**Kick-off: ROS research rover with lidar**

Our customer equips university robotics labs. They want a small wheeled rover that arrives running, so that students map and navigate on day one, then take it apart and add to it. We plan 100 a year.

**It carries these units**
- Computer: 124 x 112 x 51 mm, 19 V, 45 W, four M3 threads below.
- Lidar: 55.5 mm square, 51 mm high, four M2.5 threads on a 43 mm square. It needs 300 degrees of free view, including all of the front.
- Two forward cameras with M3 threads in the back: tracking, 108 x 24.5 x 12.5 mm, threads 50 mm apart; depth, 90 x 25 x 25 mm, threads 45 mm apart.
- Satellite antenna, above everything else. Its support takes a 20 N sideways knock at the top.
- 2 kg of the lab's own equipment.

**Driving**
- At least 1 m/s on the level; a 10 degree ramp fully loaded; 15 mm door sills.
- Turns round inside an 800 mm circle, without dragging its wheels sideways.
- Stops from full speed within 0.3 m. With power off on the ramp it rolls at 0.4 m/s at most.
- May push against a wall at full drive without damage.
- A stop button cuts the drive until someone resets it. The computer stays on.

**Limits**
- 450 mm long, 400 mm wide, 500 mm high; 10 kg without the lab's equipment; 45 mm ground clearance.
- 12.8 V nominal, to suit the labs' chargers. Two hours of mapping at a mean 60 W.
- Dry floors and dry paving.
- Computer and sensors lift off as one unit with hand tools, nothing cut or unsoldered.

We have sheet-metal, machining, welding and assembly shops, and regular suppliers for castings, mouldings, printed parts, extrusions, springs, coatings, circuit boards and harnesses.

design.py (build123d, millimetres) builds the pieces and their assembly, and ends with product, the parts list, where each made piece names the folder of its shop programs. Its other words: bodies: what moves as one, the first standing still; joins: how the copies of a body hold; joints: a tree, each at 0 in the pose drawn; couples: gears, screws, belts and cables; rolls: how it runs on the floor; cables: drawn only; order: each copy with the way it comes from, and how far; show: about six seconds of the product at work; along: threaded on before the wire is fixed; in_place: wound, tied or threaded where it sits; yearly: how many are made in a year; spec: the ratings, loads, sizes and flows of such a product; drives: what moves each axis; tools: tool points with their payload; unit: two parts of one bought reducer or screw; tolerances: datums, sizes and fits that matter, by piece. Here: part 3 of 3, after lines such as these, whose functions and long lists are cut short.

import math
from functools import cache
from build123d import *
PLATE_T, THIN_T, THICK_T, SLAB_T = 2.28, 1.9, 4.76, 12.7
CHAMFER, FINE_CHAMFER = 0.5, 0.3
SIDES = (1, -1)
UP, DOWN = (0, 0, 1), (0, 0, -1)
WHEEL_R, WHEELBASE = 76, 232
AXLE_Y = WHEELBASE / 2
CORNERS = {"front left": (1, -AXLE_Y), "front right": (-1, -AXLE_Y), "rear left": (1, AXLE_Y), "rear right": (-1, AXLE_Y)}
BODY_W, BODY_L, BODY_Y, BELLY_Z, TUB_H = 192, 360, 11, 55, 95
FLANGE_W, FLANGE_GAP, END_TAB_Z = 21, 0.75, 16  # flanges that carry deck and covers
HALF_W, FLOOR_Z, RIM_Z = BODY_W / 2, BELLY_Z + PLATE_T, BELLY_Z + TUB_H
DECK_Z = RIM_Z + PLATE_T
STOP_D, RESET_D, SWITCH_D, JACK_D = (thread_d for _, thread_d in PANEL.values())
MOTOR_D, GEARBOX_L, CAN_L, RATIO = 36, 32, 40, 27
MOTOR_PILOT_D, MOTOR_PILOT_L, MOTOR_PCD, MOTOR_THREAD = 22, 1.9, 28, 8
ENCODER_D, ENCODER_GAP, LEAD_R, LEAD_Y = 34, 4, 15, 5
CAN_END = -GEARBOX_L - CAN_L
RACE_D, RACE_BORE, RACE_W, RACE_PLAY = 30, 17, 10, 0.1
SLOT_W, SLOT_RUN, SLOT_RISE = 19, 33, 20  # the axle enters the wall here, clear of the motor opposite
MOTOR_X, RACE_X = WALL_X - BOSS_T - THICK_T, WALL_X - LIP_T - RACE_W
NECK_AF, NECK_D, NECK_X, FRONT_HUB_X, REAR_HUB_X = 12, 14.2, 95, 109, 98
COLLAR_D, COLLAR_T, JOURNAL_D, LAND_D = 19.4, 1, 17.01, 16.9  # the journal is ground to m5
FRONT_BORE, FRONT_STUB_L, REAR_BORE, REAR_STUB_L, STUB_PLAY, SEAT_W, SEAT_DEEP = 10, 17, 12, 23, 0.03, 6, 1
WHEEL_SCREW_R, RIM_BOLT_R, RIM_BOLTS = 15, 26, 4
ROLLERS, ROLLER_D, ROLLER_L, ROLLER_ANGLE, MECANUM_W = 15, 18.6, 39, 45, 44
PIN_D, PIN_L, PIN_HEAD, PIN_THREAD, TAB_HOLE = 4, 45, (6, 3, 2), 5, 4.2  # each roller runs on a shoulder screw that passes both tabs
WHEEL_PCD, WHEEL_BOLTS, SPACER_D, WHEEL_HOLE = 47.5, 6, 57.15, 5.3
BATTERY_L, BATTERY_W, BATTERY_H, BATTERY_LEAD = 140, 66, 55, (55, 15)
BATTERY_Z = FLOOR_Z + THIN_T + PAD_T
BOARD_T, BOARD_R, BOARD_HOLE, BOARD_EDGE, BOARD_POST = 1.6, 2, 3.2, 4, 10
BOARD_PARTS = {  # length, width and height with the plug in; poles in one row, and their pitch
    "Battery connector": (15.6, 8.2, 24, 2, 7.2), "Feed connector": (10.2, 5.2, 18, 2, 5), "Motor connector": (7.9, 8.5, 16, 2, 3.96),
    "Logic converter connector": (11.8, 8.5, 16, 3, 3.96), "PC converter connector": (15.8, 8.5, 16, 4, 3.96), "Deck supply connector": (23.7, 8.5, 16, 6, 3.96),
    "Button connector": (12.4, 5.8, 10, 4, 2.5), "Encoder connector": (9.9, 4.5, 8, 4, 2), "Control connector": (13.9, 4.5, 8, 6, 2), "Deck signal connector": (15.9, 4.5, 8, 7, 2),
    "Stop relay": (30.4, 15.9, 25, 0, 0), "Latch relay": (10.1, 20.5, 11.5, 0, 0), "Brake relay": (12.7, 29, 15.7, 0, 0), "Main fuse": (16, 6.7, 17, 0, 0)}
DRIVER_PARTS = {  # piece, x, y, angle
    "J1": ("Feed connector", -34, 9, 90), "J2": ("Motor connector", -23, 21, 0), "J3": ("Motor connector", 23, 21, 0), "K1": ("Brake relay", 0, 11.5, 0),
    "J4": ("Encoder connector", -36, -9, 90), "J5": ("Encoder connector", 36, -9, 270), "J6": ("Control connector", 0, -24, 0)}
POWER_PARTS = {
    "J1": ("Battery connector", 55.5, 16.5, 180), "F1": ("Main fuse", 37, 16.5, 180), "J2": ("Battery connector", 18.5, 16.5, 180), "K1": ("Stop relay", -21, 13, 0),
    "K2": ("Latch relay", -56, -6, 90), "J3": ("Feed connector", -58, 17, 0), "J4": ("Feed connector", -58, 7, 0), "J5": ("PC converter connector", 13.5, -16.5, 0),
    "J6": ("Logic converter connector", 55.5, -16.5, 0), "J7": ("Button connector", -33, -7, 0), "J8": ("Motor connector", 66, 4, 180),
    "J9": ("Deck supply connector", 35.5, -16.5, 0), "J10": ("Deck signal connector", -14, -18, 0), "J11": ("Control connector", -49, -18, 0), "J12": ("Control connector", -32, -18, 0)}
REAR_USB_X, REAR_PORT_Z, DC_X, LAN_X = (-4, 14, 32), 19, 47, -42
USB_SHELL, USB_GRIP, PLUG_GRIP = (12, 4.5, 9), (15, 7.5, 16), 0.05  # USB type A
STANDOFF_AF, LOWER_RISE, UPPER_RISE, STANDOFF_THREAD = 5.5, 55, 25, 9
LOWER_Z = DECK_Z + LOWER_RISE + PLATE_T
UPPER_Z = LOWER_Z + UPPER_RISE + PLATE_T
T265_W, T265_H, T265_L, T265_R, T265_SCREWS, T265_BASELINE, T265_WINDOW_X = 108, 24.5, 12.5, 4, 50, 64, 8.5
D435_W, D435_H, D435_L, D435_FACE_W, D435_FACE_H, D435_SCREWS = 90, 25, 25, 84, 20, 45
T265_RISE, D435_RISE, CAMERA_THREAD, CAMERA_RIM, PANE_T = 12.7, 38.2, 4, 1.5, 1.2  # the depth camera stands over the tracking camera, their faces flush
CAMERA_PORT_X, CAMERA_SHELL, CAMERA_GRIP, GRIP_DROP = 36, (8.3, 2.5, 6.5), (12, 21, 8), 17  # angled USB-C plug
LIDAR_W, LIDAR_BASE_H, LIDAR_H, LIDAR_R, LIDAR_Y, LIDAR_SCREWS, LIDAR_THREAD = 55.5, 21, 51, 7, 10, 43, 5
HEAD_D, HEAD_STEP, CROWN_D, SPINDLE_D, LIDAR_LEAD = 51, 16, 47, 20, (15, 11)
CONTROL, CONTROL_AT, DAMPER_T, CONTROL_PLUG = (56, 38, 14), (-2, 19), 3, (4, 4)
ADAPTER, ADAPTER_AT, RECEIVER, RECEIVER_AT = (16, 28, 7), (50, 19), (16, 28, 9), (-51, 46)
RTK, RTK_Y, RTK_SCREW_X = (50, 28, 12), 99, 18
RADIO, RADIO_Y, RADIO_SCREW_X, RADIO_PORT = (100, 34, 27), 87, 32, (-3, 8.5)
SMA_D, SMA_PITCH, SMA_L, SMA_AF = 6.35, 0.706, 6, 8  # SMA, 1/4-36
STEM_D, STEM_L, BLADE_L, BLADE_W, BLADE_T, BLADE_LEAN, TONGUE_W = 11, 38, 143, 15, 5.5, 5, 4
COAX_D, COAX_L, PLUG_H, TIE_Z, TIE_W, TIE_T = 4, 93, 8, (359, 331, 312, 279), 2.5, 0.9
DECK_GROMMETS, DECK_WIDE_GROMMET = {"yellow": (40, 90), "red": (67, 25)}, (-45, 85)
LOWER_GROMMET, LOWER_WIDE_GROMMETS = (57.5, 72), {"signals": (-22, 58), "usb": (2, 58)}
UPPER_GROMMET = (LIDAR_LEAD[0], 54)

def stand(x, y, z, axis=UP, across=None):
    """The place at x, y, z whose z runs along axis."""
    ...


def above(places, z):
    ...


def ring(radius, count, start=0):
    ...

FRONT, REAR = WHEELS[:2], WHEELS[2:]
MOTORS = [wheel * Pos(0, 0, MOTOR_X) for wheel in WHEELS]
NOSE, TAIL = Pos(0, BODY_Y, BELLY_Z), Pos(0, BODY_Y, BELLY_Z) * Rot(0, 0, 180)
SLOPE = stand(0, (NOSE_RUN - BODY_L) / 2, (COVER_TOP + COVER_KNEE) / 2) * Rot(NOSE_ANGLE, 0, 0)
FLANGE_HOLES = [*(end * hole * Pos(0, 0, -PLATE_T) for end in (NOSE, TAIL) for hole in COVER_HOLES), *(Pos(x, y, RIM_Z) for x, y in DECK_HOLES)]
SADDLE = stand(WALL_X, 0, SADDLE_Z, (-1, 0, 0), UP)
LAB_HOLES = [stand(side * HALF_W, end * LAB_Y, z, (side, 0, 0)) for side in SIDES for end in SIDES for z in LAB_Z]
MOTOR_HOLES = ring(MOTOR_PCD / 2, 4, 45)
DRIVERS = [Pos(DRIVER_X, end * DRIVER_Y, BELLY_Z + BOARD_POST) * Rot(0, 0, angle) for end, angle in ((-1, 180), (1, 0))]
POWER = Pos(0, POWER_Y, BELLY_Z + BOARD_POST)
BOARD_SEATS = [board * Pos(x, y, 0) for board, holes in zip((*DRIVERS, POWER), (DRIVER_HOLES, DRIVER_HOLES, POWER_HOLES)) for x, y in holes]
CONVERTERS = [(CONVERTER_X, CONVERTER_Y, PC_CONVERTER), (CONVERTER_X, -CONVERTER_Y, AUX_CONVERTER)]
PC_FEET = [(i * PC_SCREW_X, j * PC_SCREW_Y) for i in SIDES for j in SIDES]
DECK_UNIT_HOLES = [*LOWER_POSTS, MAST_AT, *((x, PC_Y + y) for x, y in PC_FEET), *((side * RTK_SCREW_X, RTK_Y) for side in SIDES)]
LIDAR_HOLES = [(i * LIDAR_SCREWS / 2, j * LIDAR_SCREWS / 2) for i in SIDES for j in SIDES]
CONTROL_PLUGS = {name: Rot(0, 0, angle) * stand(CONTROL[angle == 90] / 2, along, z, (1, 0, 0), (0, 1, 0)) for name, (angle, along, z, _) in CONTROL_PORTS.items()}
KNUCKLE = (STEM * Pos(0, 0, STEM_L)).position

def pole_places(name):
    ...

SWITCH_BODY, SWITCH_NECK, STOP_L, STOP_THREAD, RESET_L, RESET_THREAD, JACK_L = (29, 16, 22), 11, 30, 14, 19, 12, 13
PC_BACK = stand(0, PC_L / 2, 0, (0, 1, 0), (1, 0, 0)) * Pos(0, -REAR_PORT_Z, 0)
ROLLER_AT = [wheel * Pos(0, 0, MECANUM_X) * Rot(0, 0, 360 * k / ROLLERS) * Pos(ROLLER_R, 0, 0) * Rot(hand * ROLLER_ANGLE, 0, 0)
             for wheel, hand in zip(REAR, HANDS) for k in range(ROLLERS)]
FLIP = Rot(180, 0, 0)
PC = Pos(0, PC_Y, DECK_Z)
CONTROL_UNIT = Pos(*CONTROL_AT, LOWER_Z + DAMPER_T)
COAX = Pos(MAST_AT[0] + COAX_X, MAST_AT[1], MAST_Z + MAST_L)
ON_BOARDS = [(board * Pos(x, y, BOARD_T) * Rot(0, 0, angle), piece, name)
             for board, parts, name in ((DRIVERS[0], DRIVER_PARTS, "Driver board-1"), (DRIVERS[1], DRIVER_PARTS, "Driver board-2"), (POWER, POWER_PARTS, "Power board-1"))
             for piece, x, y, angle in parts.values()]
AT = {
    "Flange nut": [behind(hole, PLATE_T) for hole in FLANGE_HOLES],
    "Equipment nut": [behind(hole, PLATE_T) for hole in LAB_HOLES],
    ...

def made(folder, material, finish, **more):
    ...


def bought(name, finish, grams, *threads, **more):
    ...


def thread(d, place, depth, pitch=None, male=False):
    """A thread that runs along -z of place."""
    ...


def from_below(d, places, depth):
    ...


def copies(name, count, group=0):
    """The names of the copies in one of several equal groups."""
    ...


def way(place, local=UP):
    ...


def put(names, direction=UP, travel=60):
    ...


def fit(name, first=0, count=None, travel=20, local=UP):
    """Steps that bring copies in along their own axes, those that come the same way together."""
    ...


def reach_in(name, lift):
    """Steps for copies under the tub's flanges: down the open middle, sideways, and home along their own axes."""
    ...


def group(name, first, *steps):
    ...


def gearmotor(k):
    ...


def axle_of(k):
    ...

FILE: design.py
def drive_steps(k, corner):
    side, y = CORNERS[corner]
    out, reach = (side, 0, 0), FRONT_HUB_X + FRONT_STUB_L - HALF_W + FLANGE_W + 2
    path = [(0, -math.copysign(SLOT_RUN, y), SLOT_RISE), (-side * reach, 0, 0), (0, 0, TUB_H)]
    return [group(f"{corner} axle", axle_of(k), put([f"Wheel bearing {which} ring-{k + 1}" for which in ("inner", "outer")], out), put(f"Circlip-{k + 1}", out), put(f"Motor mount-{k + 1}", out)),
            group(f"{corner} drive", gearmotor(k), put(f"Motor plate-{k + 1}", out), *fit("Motor screw, thread lock", 4 * k, 4),
                  put(f"@{corner} axle", out), *fit("Motor plate screw, thread lock", 4 * k, 4, 90)),
            {"put": [f"@{corner} drive"], "path": path}, *fit("Mount screw, thread lock", 4 * k, 4)]


def front_wheel_steps(k):
    out, (inner, outer) = (SIDES[k], 0, 0), copies("Rim half", 2, k)
    return [put(f"Front hub-{k + 1}", out), *fit("Set screw, thread lock", 2 * k, 2),
            group(f"tyre {k + 1}", f"Tyre-{k + 1}", {"put": [f"Inner tube-{k + 1}"], "in_place": "opened"},  # tucked in empty and pumped up last
                  put(inner, (-SIDES[k], 0, 0)), put(outer, out),
                  *fit("Rim bolt", RIM_BOLTS * k, RIM_BOLTS, 30), *fit("Rim nut", RIM_BOLTS * k, RIM_BOLTS, 30)),
            put(f"@tyre {k + 1}", out), *fit("Wheel screw", RIM_BOLTS * k, RIM_BOLTS, 40)]


def rear_wheel_steps(k, hand):
    out, (inner, outer), numbers = (SIDES[k], 0, 0), copies(f"Mecanum plate {hand}", 2), range(ROLLERS * k, ROLLERS * (k + 1))
    rollers = [group(f"roller {n + 1}", f"Roller core-{n + 1}", put(f"Roller tread-{n + 1}", way(ROLLER_AT[n]), 45)) for n in numbers]
    mounting = [step for n in numbers for step in (put(f"@roller {n + 1}", way(ROLLER_AT[n], (1, 0, 0)), 30), *fit("Roller bolt", n, 1, 60), *fit("Roller nut", n, 1, 12))]
    back = (-SIDES[k], 0, 0)
    return [*rollers, group(f"mecanum {hand}", f"Wheel spacer-{k + 1}", *fit("Plate dowel", 2 * k, 2), put(inner, back), put(outer, out), put(f"Rear hub-{k + 1}", back),
                            *fit("Wheel bolt", WHEEL_BOLTS * k, WHEEL_BOLTS, 60), *fit("Wheel nut, thread lock", WHEEL_BOLTS * k, WHEEL_BOLTS), *mounting),
            put(f"@mecanum {hand}", out), *fit("Hub screw, thread lock", k, 1), *fit("Set screw, thread lock", 4 + k, 1)]


def soldered(board):
    seen, names = {}, []
    for _, piece, owner in ON_BOARDS:
        seen[piece] = seen.get(piece, 0) + 1
        names += [f"{piece}-{seen[piece]}"] * (owner == board)
    return names


def wheel_body(k):
    if k < 2:
        own = [f"Front hub-{k + 1}", f"Tyre-{k + 1}", f"Inner tube-{k + 1}", *copies("Set screw, thread lock", 2, k), *copies("Rim half", 2, k)]
        own += [copy for name in ("Rim bolt", "Rim nut", "Wheel screw") for copy in copies(name, RIM_BOLTS, k)]
    else:
        own = [f"Rear hub-{k - 1}", f"Wheel spacer-{k - 1}", f"Hub screw, thread lock-{k - 1}", f"Set screw, thread lock-{k + 3}", *copies("Mecanum plate " + ("left", "right")[k - 2], 2)]
        counts = {"Wheel bolt": WHEEL_BOLTS, "Wheel nut, thread lock": WHEEL_BOLTS, "Plate dowel": 2, "Roller bolt": ROLLERS, "Roller nut": ROLLERS}
        own += [copy for name, count in counts.items() for copy in copies(name, count, k - 2)]
    return [axle_of(k), f"Wheel bearing inner ring-{k + 1}", f"Circlip-{k + 1}", f"Output shaft-{k + 1}", *own]


def hinge(name, on, place, **more):
    return {"name": name, "type": "hinge", "on": on, "moves": name, "at": tuple(place.position), "axis": way(place), **more}


AHEAD_Y, LOOP_Y, LOW_RUN, HIGH_RUN = AXLE_Y - MOTOR_D / 2, 104, 97, 108  # where the leads cross the rear motors


def lead(d, finish, *corners, reach=None):
    """A cable along a polyline; each corner is rounded over reach, or as far as its neighbours allow."""
    points, through = [Vector(p) for p in corners], []
    runs = [b - a for a, b in zip(points, points[1:])]
    room = [run.length / (1 if k in (0, len(runs) - 1) else 2) for k, run in enumerate(runs)]
    backs = [0, *(min(a, b, reach or 5 * d) for a, b in zip(room, room[1:])), 0]
    for k, run in enumerate(runs):
        heading = run.normalized()
        for point in (points[k] + heading * backs[k], points[k + 1] - heading * backs[k + 1]):
            if not through or (point - Vector(through[-1][1])).length > 1:
                through.append(["frame", tuple(point), tuple(heading)])
    through[-1][1] = tuple(points[-1])
    return {"d": d, "finish": finish, "through": through}


def level(point, z):
    return Vector(point.X, point.Y, z)


def arch(d, finish, a, b, z, lean=(0, 0)):
    """A cable that rises from a to the height z and drops onto b; it leans aside to pass its neighbours."""
    return lead(d, finish, a, level(a, z) + Vector(lean), level(b, z) + Vector(lean), b)


def poles(place, pitch):
    return [(place * Pos(side * pitch / 2, 0, 0)).position for side in SIDES]


def plug_top(board, ref):
    piece, x, y, angle = (POWER_PARTS if board is POWER else DRIVER_PARTS)[ref]
    return board * Pos(x, y, BOARD_T + BOARD_PARTS[piece][2]) * Rot(0, 0, angle), piece


def socket(board, ref):
    return plug_top(board, ref)[0].position


def pins(board, ref):
    """The poles of a plug, from the last to the first; of two, plus comes first."""
    place, piece = plug_top(board, ref)
    return [(place * pole).position for pole in reversed(pole_places(piece))]


def converter_pins(k, end, count):
    x, y, (length, _, height) = CONVERTERS[k]
    return [Vector(x + end * (length / 2 - 3), y + 6 * (n - (count - 1) / 2), FLOOR_Z + height) for n in range(count)]


def panel_pins(name, depth, pitch):
    return poles(AT[name][0] * Pos(0, 0, -depth), pitch)


def control_port(name, along=0):
    return (CONTROL_UNIT * CONTROL_PLUGS[name] * Pos(along, 0, CONTROL_PLUG[1])).position


def pair(d, starts, ends, *heights, lean=(0, 0)):
    return [arch(d, *wire) for wire in zip((RED, DARK), starts, ends, heights, ((0, 0), lean))]


def forward(start, z, y=AHEAD_Y):
    """Corners from a plug of the power board up to the height z and forward over the rear motors."""
    return [start, level(start, z), (start.X, y, z)]


def panel_pair(d, starts, ends, heights, backs):
    """From the power board, round a service loop over the rear motors, to a part in the rear cover."""
    return [lead(d, colour, *forward(a, z, LOOP_Y), (b.X, LOOP_Y, back), (b.X, b.Y - 24, back), b - Vector(0, 10, 0), b)
            for colour, a, b, z, back in zip((RED, DARK), starts, ends, heights, backs)]


def motor_leads(k):
    driver, refs = DRIVERS[k // 2], (("J2", "J4"), ("J3", "J5"))[k in (1, 2)]
    power, encoder = (MOTORS[k] * Pos(-LEAD_R, side * LEAD_Y, CAN_END - ENCODER_GAP / 2) * Rot(0, 0, 90) for side in SIDES)
    sensing = arch(2.6, "white rubber", socket(driver, refs[1]), encoder.position, 104, ((-7, 0), (0, 8), (0, 0), (0, 0))[k])
    return [*pair(1.8, pins(driver, refs[0]), poles(power, 3), *((101, 98), (98, 101))[k in (0, 3)]), sensing]


def hole(grommet, dx=0, dy=0):
    return Vector(grommet) + Vector(dx, dy)


def up_through(deck_hole, z, top):
    """Corners from the height z in the tub up through a grommet of the deck."""
    return [level(deck_hole, z), level(deck_hole, top)]


def yellow_loop(k, *corners):
    """On through the lower plate, round by the mast foot and into the control unit."""
    through, port = hole(LOWER_GROMMET, *ring(2.2, 3)[k]), control_port("supply", 3 * (k - 1))
    return lead(1.6, YELLOW_WIRE, *corners, level(through, 197), level(through, 220), (70 - 2.5 * k, 50, 219), (58, port.Y, port.Z), port, reach=10)


def red_loop(k, pole, *corners):
    """One of the four red leads, from the deck's supply plug through their grommet and out over the left side."""
    through = hole(DECK_GROMMETS["red"], *ring(1.7, 4, 315)[k])
    return lead(1.8, RED, *forward(DECK_SUPPLY[pole], LOW_RUN, 84), *up_through(through, (125, 131, 134, 128)[k], (160, 163, 166, 169)[k]), *corners, reach=9)


def usb_down(start, corners, dx, plug):
    """Through the lower plate and round into a rear socket of the PC."""
    through = hole(LOWER_WIDE_GROMMETS["usb"], dx, 3.5)
    return lead(USB_D, DARK, start, *corners, level(through, CONTROL_PORT_Z), level(through, 194), (plug.X, 100, 194), (plug.X, 100, plug.Z), plug, reach=12)


RED, DARK, YELLOW_WIRE, GREY, USB_D = "red rubber", "black rubber", "yellow rubber", "grey rubber", 3.2
USB_ENDS = [(plug * Pos(0, 0, USB_GRIP[2])).position for plug in AT["USB plug"]]
DC_END, LAN_END = ((PC * PC_BACK * Pos(x, y, USB_GRIP[2])) for x, y in ((DC_X, 0), (LAN_X, -USB_GRIP[0])))
CONTROL_PORT_Z, DECK_SUPPLY, BUTTONS = control_port("usb").Z, pins(POWER, "J9"), pins(POWER, "J7")
ADAPTER_Z, CAMERA_LEADS = UPPER_Z - PLATE_T - ADAPTER[2] / 2, [(plug * Pos(0, GRIP_DROP, CAMERA_GRIP[2] / 2)).position for plug in AT["Camera plug"]]

# Supply, 12.8 V: the battery (30 A) feeds the power board, its 30 A fuse and the main switch on 4 mm2 pairs. All fuses sit in holders under the rear cover.
#   A shunt and a divider give the control unit the battery's current and voltage, for its gauge, warning and shutdown.
#   A 3 A charger comes in through a diode, which keeps the socket dead, a 5 A fuse and a 10 A plug.
# Motor rail, 12.8 V, 8 A rated and 22 A peak: from the stop relay through two 10 A slow fuses to the driver boards on 2.5 mm2 pairs; 100 ohms keep its capacitors charged.
#   Each wheel motor (2 A rated) has a bridge that chops at 5.6 A by itself and reports its current in drive and in braking, a 3.3 A resettable fuse and a 0.75 mm2 pair.
# Run line, 12.8 V, 0.25 A (1 A fuse): the stop button breaks it, and only the reset button makes it again; the latch relay holds it and tells the control unit.
#   It works the stop relay, wakes the bridges and pulls in the brake relays. Without it each motor is off its bridge and brakes through 1 ohm.
# Drivers' logic, 12.8 V (1 A fuse), live through a stop: each board makes 3.3 V for its processor and two encoders (four-core leads).
#   It closes two speed loops, and stays at rest after a stop or a silent bus until it is armed again. A six-core lead brings supply, run line, CAN and address.
# 19 V, 4.7 A: from the PC converter (10 A fuse) to the PC (red pair), which feeds both cameras and the scanner's adapter with 5 V over USB.
# 5 V, 5 A: from the logic converter (5 A fuse) to the data radio (red pair) and the control unit (yellow pair), which feeds both receivers.
#   The third yellow lead is a thin four-core one, with supply and data of the RTK receiver. The two grey ones carry CAN, and battery and stop signals.
# All leads of the deck end in two plugs on the power board; with these drawn, the deck lifts off with its stack.
CABLES = [
    *(lead(3.7, colour, *forward(a, 102), (b.X, 60, 134), level(b, 134), b)
      for colour, a, b in zip((RED, DARK), pins(POWER, "J1"), poles(Pos(*BATTERY_LEAD, BATTERY_Z + BATTERY_H), 7)[::-1])),
    *panel_pair(3.7, pins(POWER, "J2"), panel_pins("Main switch", SWITCH_BODY[2], 16), (102, 102), (120, 120)),
    *panel_pair(1.6, pins(POWER, "J8"), panel_pins("Charge socket", JACK_L, 3), (101, 101), (119, 119)),
    *panel_pair(1.4, BUTTONS[:2], panel_pins("Stop button", STOP_L, 6), (119, 122), (116, 119)),
    *panel_pair(1.4, BUTTONS[2:], panel_pins("Reset button", RESET_L, 4), (116, 112), (128, 124)),
    *(lead(2.8, colour, *forward(a, 113, 130), (a.X - 4, 90, z), (b.X, b.Y + 60, z), level(b, z), b)
      for colour, z, a, b in zip((RED, DARK), (135, 131), pins(POWER, "J3"), pins(DRIVERS[0], "J1"))),
    *(lead(2.8, colour, *forward(a, HIGH_RUN, 110), level(b, z), b) for colour, z, a, b in zip((RED, DARK), (105, 110), pins(POWER, "J4"), pins(DRIVERS[1], "J1"))),

    lead(3.6, GREY, *forward(socket(POWER, "J11"), HIGH_RUN, 80), (-45, 50, 125), level(socket(DRIVERS[0], "J6"), 125), socket(DRIVERS[0], "J6")),
    arch(3.6, GREY, socket(POWER, "J12"), socket(DRIVERS[1], "J6"), HIGH_RUN),
    *(lead(2.2, colour, *forward(a, LOW_RUN, b.Y), b) for colour, a, b in zip((RED, DARK, DARK, RED), pins(POWER, "J5"), converter_pins(0, -1, 4)[::-1])),
    *(lead(1.6, colour, *forward(a, LOW_RUN), (slot.X, 56, slot.Z), (slot.X, -20, slot.Z), level(b, slot.Z), b)
      for colour, k, a, b in zip((RED, DARK, YELLOW_WIRE), (1, 0, -1), pins(POWER, "J6"), converter_pins(1, 1, 3)) for slot in [(SADDLE * Pos(1.8 * k, 0, 1)).position]),
    *(cable for k in range(len(CORNERS)) for cable in motor_leads(k)),
    *(yellow_loop(k, *forward(a, LOW_RUN, DECK_GROMMETS["yellow"][1]), (a.X, DECK_GROMMETS["yellow"][1], 180 + 4 * k)) for k, a in enumerate(DECK_SUPPLY[1:3])),
    yellow_loop(2, (RTK[0] / 2, RTK_Y + 6, DECK_Z + 7), (62, RTK_Y + 6, DECK_Z + 7)),
    *(red_loop(k, pole, (86 - 1.2 * side, 44 + 1.2 * side, 161 + 1.4 * side), (100 - 1.5 * side, 70, 166 + 1.4 * side), (78, 97 - 1.5 * side, 176), (b.X, 97 - 1.5 * side, b.Z), b)
      for k, pole, side, b in zip((0, 1), (4, 5), (-1, 1), poles(DC_END, 3)[::-1])),
    *(red_loop(k, pole, (80 - 1.2 * side, 48 + 1.2 * side, 169 + 1.6 * side), (102 - 1.5 * side, 68, 182 + side), (97 - 1.5 * side, 86, 210),
               (74, 96 - 1.2 * side, 220), (RADIO[0] / 2, 96 - 1.2 * side, 220)) for k, pole, side in zip((2, 3), (3, 0), SIDES)),
    *(lead(2.8, GREY, *forward(a, HIGH_RUN), *up_through(hole(DECK_WIDE_GROMMET, 2.5 * side), 136 + 3 * side, 168), level(top, 192), level(top, b.Z), b, reach=13)
      for side, a, b in zip(SIDES, pins(POWER, "J10")[1::4], map(control_port, ("can", "battery"))) for top in [Vector(b.X, LOWER_WIDE_GROMMETS["signals"][1] + 3.5)]),
    usb_down(control_port("usb"), [], -2, USB_ENDS[1]),
    usb_down(CAMERA_LEADS[1], [level(CAMERA_LEADS[1], 214), (30, -30, 216), (30, 44, CONTROL_PORT_Z)], 2, USB_ENDS[2]),
    lead(2.6, DARK, CAMERA_LEADS[0], level(CAMERA_LEADS[0], 189), (68, -77, 177), (91, -70, 184), (84, -38, 195), (66, -5, 196), (66, 57, 196),
         (USB_ENDS[3].X, 80, 196), (USB_ENDS[3].X, 106, 196), (USB_ENDS[3].X, 106, USB_ENDS[3].Z), USB_ENDS[3]),
    lead(3.6, DARK, (ADAPTER_AT[0], ADAPTER_AT[1] - ADAPTER[1] / 2, ADAPTER_Z), (ADAPTER_AT[0], -4, ADAPTER_Z), (62, -24, 216), (64, -70, 214),
         (61, -110, 217), (47, -99, 188), (20, -74, 177), (AT["USB plug"][0] * Pos(USB_GRIP[0] / 2, 0, USB_GRIP[2] - 5)).position, reach=25),
    lead(2.4, DARK, (LIDAR_LEAD[0], LIDAR_Y + LIDAR_W / 2, UPPER_Z + LIDAR_LEAD[1]), (*UPPER_GROMMET, UPPER_Z + LIDAR_LEAD[1]), (*UPPER_GROMMET, 226), (ADAPTER_AT[0], 58, 229),
         (ADAPTER_AT[0], 42, ADAPTER_Z), (ADAPTER_AT[0], ADAPTER_AT[1] + ADAPTER[1] / 2, ADAPTER_Z), reach=9),
    lead(1.8, DARK, (RECEIVER_AT[0], RECEIVER_AT[1] - RECEIVER[1] / 2, LOWER_Z + 6), (RECEIVER_AT[0], CONTROL_AT[1], LOWER_Z + 6), control_port("handset")),
    lead(2.8, DARK, (COAX * Pos(0, 0, -COAX_L)).position, (COAX * Pos(0, 2, -COAX_L - 8)).position, (62, 96, 251), (30, 120, 228),
         (10, 130, 185), (10, 130, DECK_Z + 7), (10, RTK_Y + RTK[1] / 2, DECK_Z + 7), reach=20),
    lead(4, DARK, (LAN_X, RADIO_Y + RADIO[1] / 2, 221), (LAN_X, 124, 221), (LAN_X, 124, LAN_END.position.Z), LAN_END.position),
]

SHEET, BAR, BLACK, YELLOW = "aluminium 5052-H32", "aluminium 6061-T6", "#18191b anodised", "#f5cd00 paint"
GEARMOTOR = "planetary gearbox 27:1 with brushed DC motor 12 V 25 W, suppression capacitors and Hall encoder, 36 mm, D shaft 8 x 20"
WHEEL_BEARING = "double-row angular contact ball bearing 3903-2RS, 17 x 30 x 10"
MINI_PC = "mini PC Core i7-8565U 19 V 45 W"
T265, D435 = "tracking camera RealSense T265 5 V 1.5 W", "depth camera RealSense D435i 5 V 3.5 W"
LIDAR, BLADE, LEAD = "lidar scanner RPLIDAR S1 5 V 2 W with brushless motor and encoder", "blade antenna 2.4 GHz with torque hinge, SMA", "coaxial lead RG174 with SMA jack and sleeve"
BOARDS = ["Driver board-1", "Driver board-2", "Power board-1"]
WHEEL_SPEED = 960  # 160 rpm, 1.27 m/s

product = {
    "name": "ROS research rover with lidar",
    "yearly": 100,
    "pieces": {
        "Tub": made("tub", SHEET, BLACK),
        "Deck": made("deck", SHEET, BLACK),
        "Nose": made("nose", SHEET, YELLOW),
        "Rear cover": made("rear_cover", SHEET, YELLOW),
        "Bumper bar": made("bumper_bar", BAR, BLACK),
        "Bumper post": made("bumper_post", BAR, BLACK),
        "Motor mount": made("motor_mount", BAR, "aluminium"),
        "Motor plate": made("motor_plate", BAR, "aluminium"),
        "Front axle": made("front_axle", "steel C45", "brass"),  # zinc, passivated yellow
        "Rear axle": made("rear_axle", "steel C45", "zinc steel"),
        "Front hub": made("front_hub", BAR, BLACK),
        "Rim half": made("rim_half", BAR, "#8f3010 anodised"),
        "Rear hub": made("rear_hub", BAR, "aluminium"),
        "Mecanum plate left": made("mecanum_plate_left", SHEET, "aluminium"),
        "Mecanum plate right": made("mecanum_plate_right", SHEET, "aluminium"),
        "Wheel spacer": made("wheel_spacer", BAR, "aluminium"),
        "Roller tread": made("roller_tread", "TPU", "black rubber"),
        "Roller core": made("roller_core", "PA6", "black plastic"),
        "Battery tray": made("battery_tray", SHEET, BLACK),
        "Battery pad": made("battery_pad", "foam", "dark grey foam"),
        "Driver board": made("driver_board", "FR4", "green"),
        "Power board": made("power_board", "FR4", "green"),
        "Lower plate": made("lower_plate", SHEET, "#45494c anodised"),
        "Upper plate": made("upper_plate", SHEET, "#45494c anodised"),
        "Camera bracket": made("camera_bracket", SHEET, BLACK),
        "Control damper": made("control_damper", "foam", "dark grey foam"),
        "Mast": made("mast", "aluminium 7075-T6", BLACK),
        "Mast post": made("mast_post", BAR, BLACK),
        "Mast foot": made("mast_foot", BAR, BLACK),
        "Mast cap": made("mast_cap", BAR, BLACK),
        "Gearbox": bought(GEARMOTOR, "steel", 120, *(thread(3, place, MOTOR_THREAD) for place in above(MOTOR_HOLES, 0))),
        "Gearbox bearing": bought(GEARMOTOR, "stainless steel", 5),
        "Output shaft": bought(GEARMOTOR, "steel", 65),
        "Motor stator": bought(GEARMOTOR, "zinc steel", 115),
        "Motor rotor": bought(GEARMOTOR, "copper", 70),
        "Motor encoder": bought(GEARMOTOR, "green plastic", 5),
        "Wheel bearing inner ring": bought(WHEEL_BEARING, "steel", 9),
        "Wheel bearing outer ring": bought(WHEEL_BEARING, "steel", 17),
        "Circlip": bought("circlip DIN 471 17 x 1", "blackened steel", 0.8, material="spring steel", flexible=True),
        "Roller bolt": bought("shoulder screw 4 x 45, thread M3 x 5", "stainless steel", 5.3, thread(3, Pos(0, 0, -PIN_L), PIN_THREAD, male=True), material="stainless steel 420"),
        "Tyre": bought("pneumatic tyre 6 x 2", "black rubber", 230, material="rubber NR"),
        "Inner tube": bought("inner tube 6 x 2 with bent valve", "black rubber", 60, material="rubber"),
        "Battery": bought("LiFePO4 battery pack 12.8 V 10 Ah with protection board and thermistor", "blue plastic", 950),
        "Battery strap": bought("hook-and-loop strap 20 x 400", "black fabric", 6, material="fabric"),
        "Battery connector": bought("XT60 connector 60 A, socket and plug", "yellow plastic", 7),
        "Feed connector": bought("XT30 connector 30 A, socket and plug", "yellow plastic", 2),
        "Motor connector": bought("JST VH connector 2-pin 10 A, socket and plug", "white plastic", 1.5),
        **{name: bought(f"JST VH connector {count}-pin 10 A, socket and plug", "white plastic", 0.7 * count)
           for name in ("Logic converter connector", "PC converter connector", "Deck supply connector") for count in [BOARD_PARTS[name][3]]},
        "Button connector": bought("JST XH connector 4-pin 3 A, socket and plug", "white plastic", 0.9),
        **{name: bought(f"JST PH connector {count}-pin 2 A, socket and plug", "white plastic", count / 8)
           for name in ("Encoder connector", "Control connector", "Deck signal connector") for count in [BOARD_PARTS[name][3]]},
        "Stop relay": bought("relay AZSR131, coil 12 V, contact 35 A", "black plastic", 25),
        "Latch relay": bought("relay G5V-2, coil 12 V, two changeover contacts 2 A", "black plastic", 5),
        "Brake relay": bought("relay G2RL-2, coil 12 V, two changeover contacts 8 A", "black plastic", 12),
        "Main fuse": bought("mini blade fuse 30 A in holder", "green plastic", 4),
        "PC converter": bought("DC-DC converter 12 V to 19 V 90 W, potted", "aluminium", 110),
        "Logic converter": bought("DC-DC converter 12 V to 5 V 5 A, potted", "aluminium", 40),
        "Stop button": bought("emergency stop button 16 mm, latching, normally closed, 3 A", "red plastic", 20, thread(STOP_D, Location(), STOP_THREAD, 1, True)),
        "Main switch": bought("toggle switch 12 V 30 A", "stainless steel", 28, thread(SWITCH_D, Pos(0, 0, SWITCH_NECK), SWITCH_NECK, 1, True)),
        "Reset button": bought("push button 12 mm, momentary, normally open, 2 A", "stainless steel", 7, thread(RESET_D, Location(), RESET_THREAD, 1, True)),
        "Charge socket": {"bought": "JACK 5.5x2.1"},
        "Cable saddle": bought("cable saddle clamp 6 x 2, two holes M3", "black plastic", 0.5, material="PA6"),
        "Mini PC": bought(MINI_PC, "#1c1d1c plastic", 590, *from_below(3, PC_FEET, STANDOFF_THREAD)),
        "PC socket cage": bought(MINI_PC, "stainless steel", 4),
        "PC socket tongue": bought(MINI_PC, "#1667c8 plastic", 0.3),
        "PC light bar": bought(MINI_PC, "white plastic", 0.2),
        "USB plug": bought("USB type A plug, moulded on its lead", "black plastic", 5),
        "Camera plug": bought("USB-C plug, angled, moulded on its lead", "black plastic", 4),
        "Tracking camera": bought(T265, "aluminium", 48, *from_below(3, [(side * T265_SCREWS / 2, 0) for side in SIDES], CAMERA_THREAD)),
        "Tracking camera face": bought(T265, "#4c5254 plastic", 2),
        "Tracking camera window": bought(T265, "#0b0d0c plastic", 3),
        "Tracking camera lens": bought(T265, "#6f7572 plastic", 1),
        "Depth camera": bought(D435, "aluminium", 64, *from_below(3, [(side * D435_SCREWS / 2, 0) for side in SIDES], CAMERA_THREAD)),
        "Depth camera window": bought(D435, "#0b0d0c plastic", 4),
        "Depth camera lens": bought(D435, "#6f7572 plastic", 1),
        "Lidar base": bought(LIDAR, "#1a1b1c plastic", 65, *from_below(2.5, LIDAR_HOLES, LIDAR_THREAD)),
        "Lidar head": bought(LIDAR, "#0c0c0e plastic", 40),
        "Serial adapter": bought("USB to serial adapter 5 V", "black plastic", 5),
        "Control unit": bought("autopilot controller 5 V 2 W with gyroscope, magnetometer, barometer, CAN and battery monitor input", "dark grey plastic", 38),
        "Handset receiver": bought("radio handset receiver 2.4 GHz 5 V", "black plastic", 6),
        "RTK receiver": bought("RTK satellite receiver 5 V 1 W", "dark grey plastic", 25, *from_below(3, [(side * RTK_SCREW_X, 0) for side in SIDES], STANDOFF_THREAD)),
        "Data radio": bought("data radio 2.4 GHz 5 V 6 W", "aluminium", 110, *from_below(3, [(side * RADIO_SCREW_X, 0) for side in SIDES], STANDOFF_THREAD),
                             thread(SMA_D, stand(-RADIO[0] / 2, *RADIO_PORT, (1, 0, 0)), SMA_L, SMA_PITCH, True)),
        "Antenna stem": bought(BLADE, "black plastic", 8, thread(SMA_D, FLIP, SMA_L + 1, SMA_PITCH)),
        "Antenna blade": bought(BLADE, "black plastic", 12),
        "Antenna lead": bought(LEAD, "black plastic", 4),
        "Antenna plug": bought(LEAD, "gold", 4, thread(SMA_D, Pos(0, 0, PLUG_H + SMA_L), SMA_L, SMA_PITCH, True)),
        "RTK antenna": bought("helical satellite antenna, SMA", "#2a2b2d plastic", 19, thread(SMA_D, FLIP, SMA_L + 1, SMA_PITCH)),
        "Cable tie": bought("cable tie 2.5 x 100", "black plastic", 0.2, material="PA6", flexible=True),
        "Grommet": bought("rubber grommet 8 x 11, slit", "black rubber", 0.5, material="rubber EPDM"),
        "Wide grommet": bought("rubber grommet 17 x 20, slit", "black rubber", 1.2, material="rubber EPDM"),
        **{f"{level} standoff": bought(f"hexagon standoff M3 x {rise}, female both ends", BLACK, rise / 15,
                                       thread(3, FLIP, STANDOFF_THREAD), thread(3, Pos(0, 0, rise), STANDOFF_THREAD), material=BAR)
           for level, rise in (("Lower", LOWER_RISE), ("Upper", UPPER_RISE))},
        **{name: {"bought": size, "finish": "zinc steel"} for name, size in (("Wheel bolt", "ISO7380 M5x55"), ("Wheel nut, thread lock", "ISO4032 M5"), ("Saddle screw", "ISO7380 M3x10"))},
        **{name: {"bought": size} for size, names in {
            "CLINCH M4": ["Flange nut", "Tray nut", "Equipment nut"], "CLINCH M3": ["Bracket nut"], "STANDOFF M3x10": ["Board standoff"], "ISO7045 M4x8": ["Cover screw"],
            "ISO4762 M2.5x6": ["Lidar screw"], "ISO4762 M3x30": ["Bumper screw"], "ISO4762 M4x12": ["Rim bolt", "Wheel screw"], "ISO4762 M3x8": ["Stack screw"],
            "ISO4762 M4x8": ["Hub screw, thread lock"], "ISO4026 M4x6": ["Set screw, thread lock"], "ISO10642 M3x10": ["Motor screw, thread lock"],
            "ISO7380 M3x6": ["Board screw", "Bracket screw"], "ISO7380 M3x5": ["Camera screw"], "ISO7380 M3x8": ["Under screw, thread lock"],
            "ISO7380 M4x6": ["Tray screw"], "ISO7380 M4x8": ["Mount screw, thread lock"], "ISO4026 M4x16": ["Mast stud, thread lock"], "ISO7380 M4x12": ["Converter screw"],
            "ISO10511 M3": ["Roller nut", "Saddle nut"], "ISO10511 M4": ["Rim nut", "Converter nut"], "ISO4762 M3x10": ["Motor plate screw, thread lock"], "ISO2338 6x10": ["Plate dowel"],
            # The panel nuts have the fine thread of ISO 8675 and come with their units
            "ISO4035 M8x1": ["Charge socket nut"], "ISO4035 M12x1": ["Main switch nut", "Reset button nut"], "ISO4035 M16x1": ["Stop button nut"]}.items() for name in names},
    },
    "bodies": {
        "frame": ["Tub-1"],
        **{f"{corner} wheel": wheel_body(k) for k, corner in enumerate(CORNERS)},
        **{f"{corner} rotor": [f"Motor rotor-{k + 1}"] for k, corner in enumerate(CORNERS)},
        **{f"roller {n + 1}": [f"Roller tread-{n + 1}", f"Roller core-{n + 1}"] for n in range(2 * ROLLERS)},
        "lidar": ["Lidar head-1"],
        "antenna": ["Antenna blade-1"],
    },
    "joins": [
        # Clinch nuts and standoffs are pressed in until the sheet flows into their undercuts
        *([copy, "Tub-1", "press"] for copy in copies("Flange nut", len(FLANGE_HOLES)) + copies("Equipment nut", len(LAB_HOLES)) + copies("Board standoff", len(BOARD_SEATS))),
        *([copy, "Battery tray-1", "press"] for copy in copies("Tray nut", 4)),
        *([copy, "Lower plate-1", "press"] for copy in copies("Bracket nut", 2)),
        *([f"Wheel bearing inner ring-{k + 1}", axle_of(k), "press"] for k in range(len(CORNERS))),
        *([f"Circlip-{k + 1}", axle_of(k), "snap"] for k in range(len(CORNERS))),
        *([copy, f"Wheel spacer-{k + 1}", "press"] for k in range(len(REAR)) for copy in copies("Plate dowel", 2, k)),
        *([f"Roller tread-{n + 1}", f"Roller core-{n + 1}", "overmould"] for n in range(2 * ROLLERS)),
        *([copy, board, "solder"] for board in BOARDS for copy in soldered(board)),
        *([copy, "Battery tray-1", "glue"] for copy in copies("Battery pad", 3)),  # self-adhesive foam
        *([copy, other, "tie"] for copy in copies("Battery strap", 2) for other in ("Battery-1", "Battery tray-1")),  # closed by hook and loop, and opened by hand
        *([copy, other, "tie"] for copy in copies("Cable tie", len(TIE_Z)) for other in ("Mast-1", "Antenna lead-1")),
        # USB plugs are held by the springs of their sockets and pull out by hand
        *([copy, "Mini PC-1", "press"] for copy in copies("USB plug", 4)),
        ["Camera plug-1", "Tracking camera-1", "press"], ["Camera plug-2", "Depth camera-1", "press"],
        # The small units sit on double-sided tape, which peels off
        ["Control damper-1", "Lower plate-1", "glue"], ["Control unit-1", "Control damper-1", "glue"],
        ["Handset receiver-1", "Lower plate-1", "glue"], ["Serial adapter-1", "Upper plate-1", "glue"],
        ["Mast-1", "Mast foot-1", "glue"],  # epoxy; mast and foot unscrew from the stud together
        ["Mast cap-1", "Mast-1", "glue"], ["Antenna plug-1", "Mast cap-1", "glue"],  # epoxy too
    ],
    "joints": [
        *(hinge(f"{corner} {what}", "frame", stand(side * x, y, WHEEL_R, (1, 0, 0)))
          for what, x in (("wheel", RACE_X + RACE_W / 2), ("rotor", MOTOR_X - GEARBOX_L - CAN_L / 2)) for corner, (side, y) in CORNERS.items()),
        *(hinge(f"roller {n + 1}", ("rear left wheel", "rear right wheel")[n // ROLLERS], place) for n, place in enumerate(ROLLER_AT)),
        hinge("lidar", "frame", Pos(0, LIDAR_Y, UPPER_Z + LIDAR_BASE_H)),
        hinge("antenna", "frame", stand(*KNUCKLE, (0, 1, 0)), range=[-90 - BLADE_LEAN, 0], holds_by=["Antenna stem-1", "Antenna blade-1"]),
    ],
    "couples": [{"follows": f"{corner} rotor", "drive": f"{corner} wheel", "ratio": RATIO, "between": [f"Motor rotor-{k + 1}", f"Output shaft-{k + 1}"], "unit": True}
                for k, corner in enumerate(CORNERS)],
    "drives": [  # the wheels' peak is what the bridges' 5.6 A limit gives
        *({"joint": f"{corner} wheel", "by": [f"Motor stator-{k + 1}", f"Motor rotor-{k + 1}"], "rated": 0.8, "peak": 2.5, "speed": WHEEL_SPEED}
          for k, corner in enumerate(CORNERS)),
        {"joint": "lidar", "by": ["Lidar base-1", "Lidar head-1"], "rated": 0.004, "peak": 0.01, "speed": 3600},
    ],
    "rolls": {"along": [0, -1, 0], "wheels": [["front left wheel", "Tyre-1"], ["front right wheel", "Tyre-2"],
                                              ["rear left wheel", *copies("Roller tread", ROLLERS, 0)], ["rear right wheel", *copies("Roller tread", ROLLERS, 1)]]},
    "tools": [{"on": "Deck-1", "at": [0, BODY_Y, DECK_Z], "payload_kg": 2}],  # the labs' own equipment on both side walls, taken at the deck's middle
    "tolerances": {name: {"datums": [[COLLAR_D / 2 - CHAMFER, 0, COLLAR_T], seat], "features": [{"at": seat, "size": "js5", "ra": 0.4}]}
                   for name in ("Front axle", "Rear axle") for seat in [[JOURNAL_D / 2, 0, COLLAR_T + RACE_W / 2]]},
    "cables": CABLES,
    "order": [  # the leads are laid and plugged in as their units go in, before deck and covers close; these steps are left out
        {"put": ["Tub-1"]}, *reach_in("Flange nut", 10), *reach_in("Equipment nut", 10), *fit("Board standoff", local=DOWN),
        *(step for k, corner in enumerate(CORNERS) for step in drive_steps(k, corner)),
        group("tray", "Battery tray-1", *fit("Tray nut", travel=30), put(copies("Battery pad", 3))), put("@tray", travel=110), *fit("Tray screw"),
        *(group(board, board, put(soldered(board))) for board in BOARDS),
        *(put(f"@{board}", travel=100) for board in BOARDS), *fit("Board screw", travel=100),
        {"put": ["PC converter-1"], "path": [(0, 0, 40), (-18, 0, 0), (0, 0, 60)]}, {"put": ["Logic converter-1"], "path": [(0, 0, 40), (-18, 0, 0), (0, 0, 60)]},
        *fit("Converter screw"), *reach_in("Converter nut", 45),
        {"put": ["Cable saddle-1"], "path": [(-FLANGE_W, 0, 0), (0, 0, TUB_H)]}, *fit("Saddle screw"), *reach_in("Saddle nut", 8),
        put("Battery-1", travel=100), {"put": copies("Battery strap", 2), "in_place": "threaded"},
        *front_wheel_steps(0), *front_wheel_steps(1), *rear_wheel_steps(0, "left"), *rear_wheel_steps(1, "right"),
        group("cameras", "Camera bracket-1", put(["Tracking camera-1", "Tracking camera face-1", "Tracking camera window-1", *copies("Tracking camera lens", 2)], (0, -1, 0)),
              put(["Depth camera-1", "Depth camera window-1", *copies("Depth camera lens", 4)], (0, -1, 0)), *fit("Camera screw")),
        group("scanner", "Upper plate-1", *fit("Grommet", 3, 1), put(["Lidar base-1", "Lidar head-1"]), *fit("Lidar screw"), put("Serial adapter-1", DOWN)),
        group("sensors", "Lower plate-1", *fit("Bracket nut"), *fit("Grommet", 2, 1), *fit("Wide grommet", 1), put("@cameras", (0, -1, 0)), *fit("Bracket screw"),
              put([*copies("Upper standoff", 4), "Data radio-1", "Control damper-1", "Handset receiver-1"]),
              *fit("Under screw, thread lock", len(DECK_UNIT_HOLES)), put("Control unit-1")),
        group("deck", "Deck-1", *fit("Grommet", 0, 2), *fit("Wide grommet", 0, 1), put(["Mini PC-1", "PC socket cage-1", *copies("PC socket tongue", 2), "PC light bar-1"]),
              put([*copies("Lower standoff", 4), "Mast post-1", "RTK receiver-1"]), *fit("Under screw, thread lock", 0, len(DECK_UNIT_HOLES)),
              *fit("Mast stud, thread lock"), *fit("USB plug")),
        put("@deck"), *fit("Cover screw", 12), put("@sensors"), *fit("Stack screw", 0, 4), put("@scanner"), *fit("Stack screw", 4), put("Mast foot-1"),
        *({"put": [copy], "path": [(0, CAMERA_SHELL[2] + 2, 0), (0, 0, rise), (60, 0, 0)]} for copy, rise in zip(copies("Camera plug", 2), (-25, 25))),
        put(["Antenna stem-1", "Antenna blade-1"], (-1, 0, 0)), put("Mast-1"), put("Mast cap-1"),
        {"put": ["Antenna lead-1", "Antenna plug-1"], "path": [(0, 0, PLUG_H), (60, 0, 0)]},
        {"put": copies("Cable tie", len(TIE_Z)), "in_place": "tied"}, put("RTK antenna-1"),
        group("nose", "Nose-1", *fit("Bumper post"), put("Bumper bar-1", (0, -1, 0)), *fit("Bumper screw", travel=35)),
        put("@nose", way(NOSE * SLOPE), 80), *fit("Cover screw", 0, 6),
        group("tail", "Rear cover-1", *fit("Stop button", travel=40), *fit("Stop button nut", travel=35), *fit("Main switch", travel=35, local=DOWN),
              *fit("Main switch nut", travel=35), *fit("Reset button", travel=35), *fit("Reset button nut", travel=25), *fit("Charge socket"), *fit("Charge socket nut")),
        put("@tail", way(TAIL * SLOPE), 80), *fit("Cover screw", 6, 6),
    ],
    "show": [
        {"move": {"lidar": 720}, "seconds": 1, "steady": True},
        {"move": {"roll": 480, "lidar": 2160}, "seconds": 2},
        {"move": {"roll": 0, "lidar": 3600}, "seconds": 2},
    ],
    "spec": {"grams": 8000, "volts": 12.8, "watts": 60, "run_hours": 2},
}
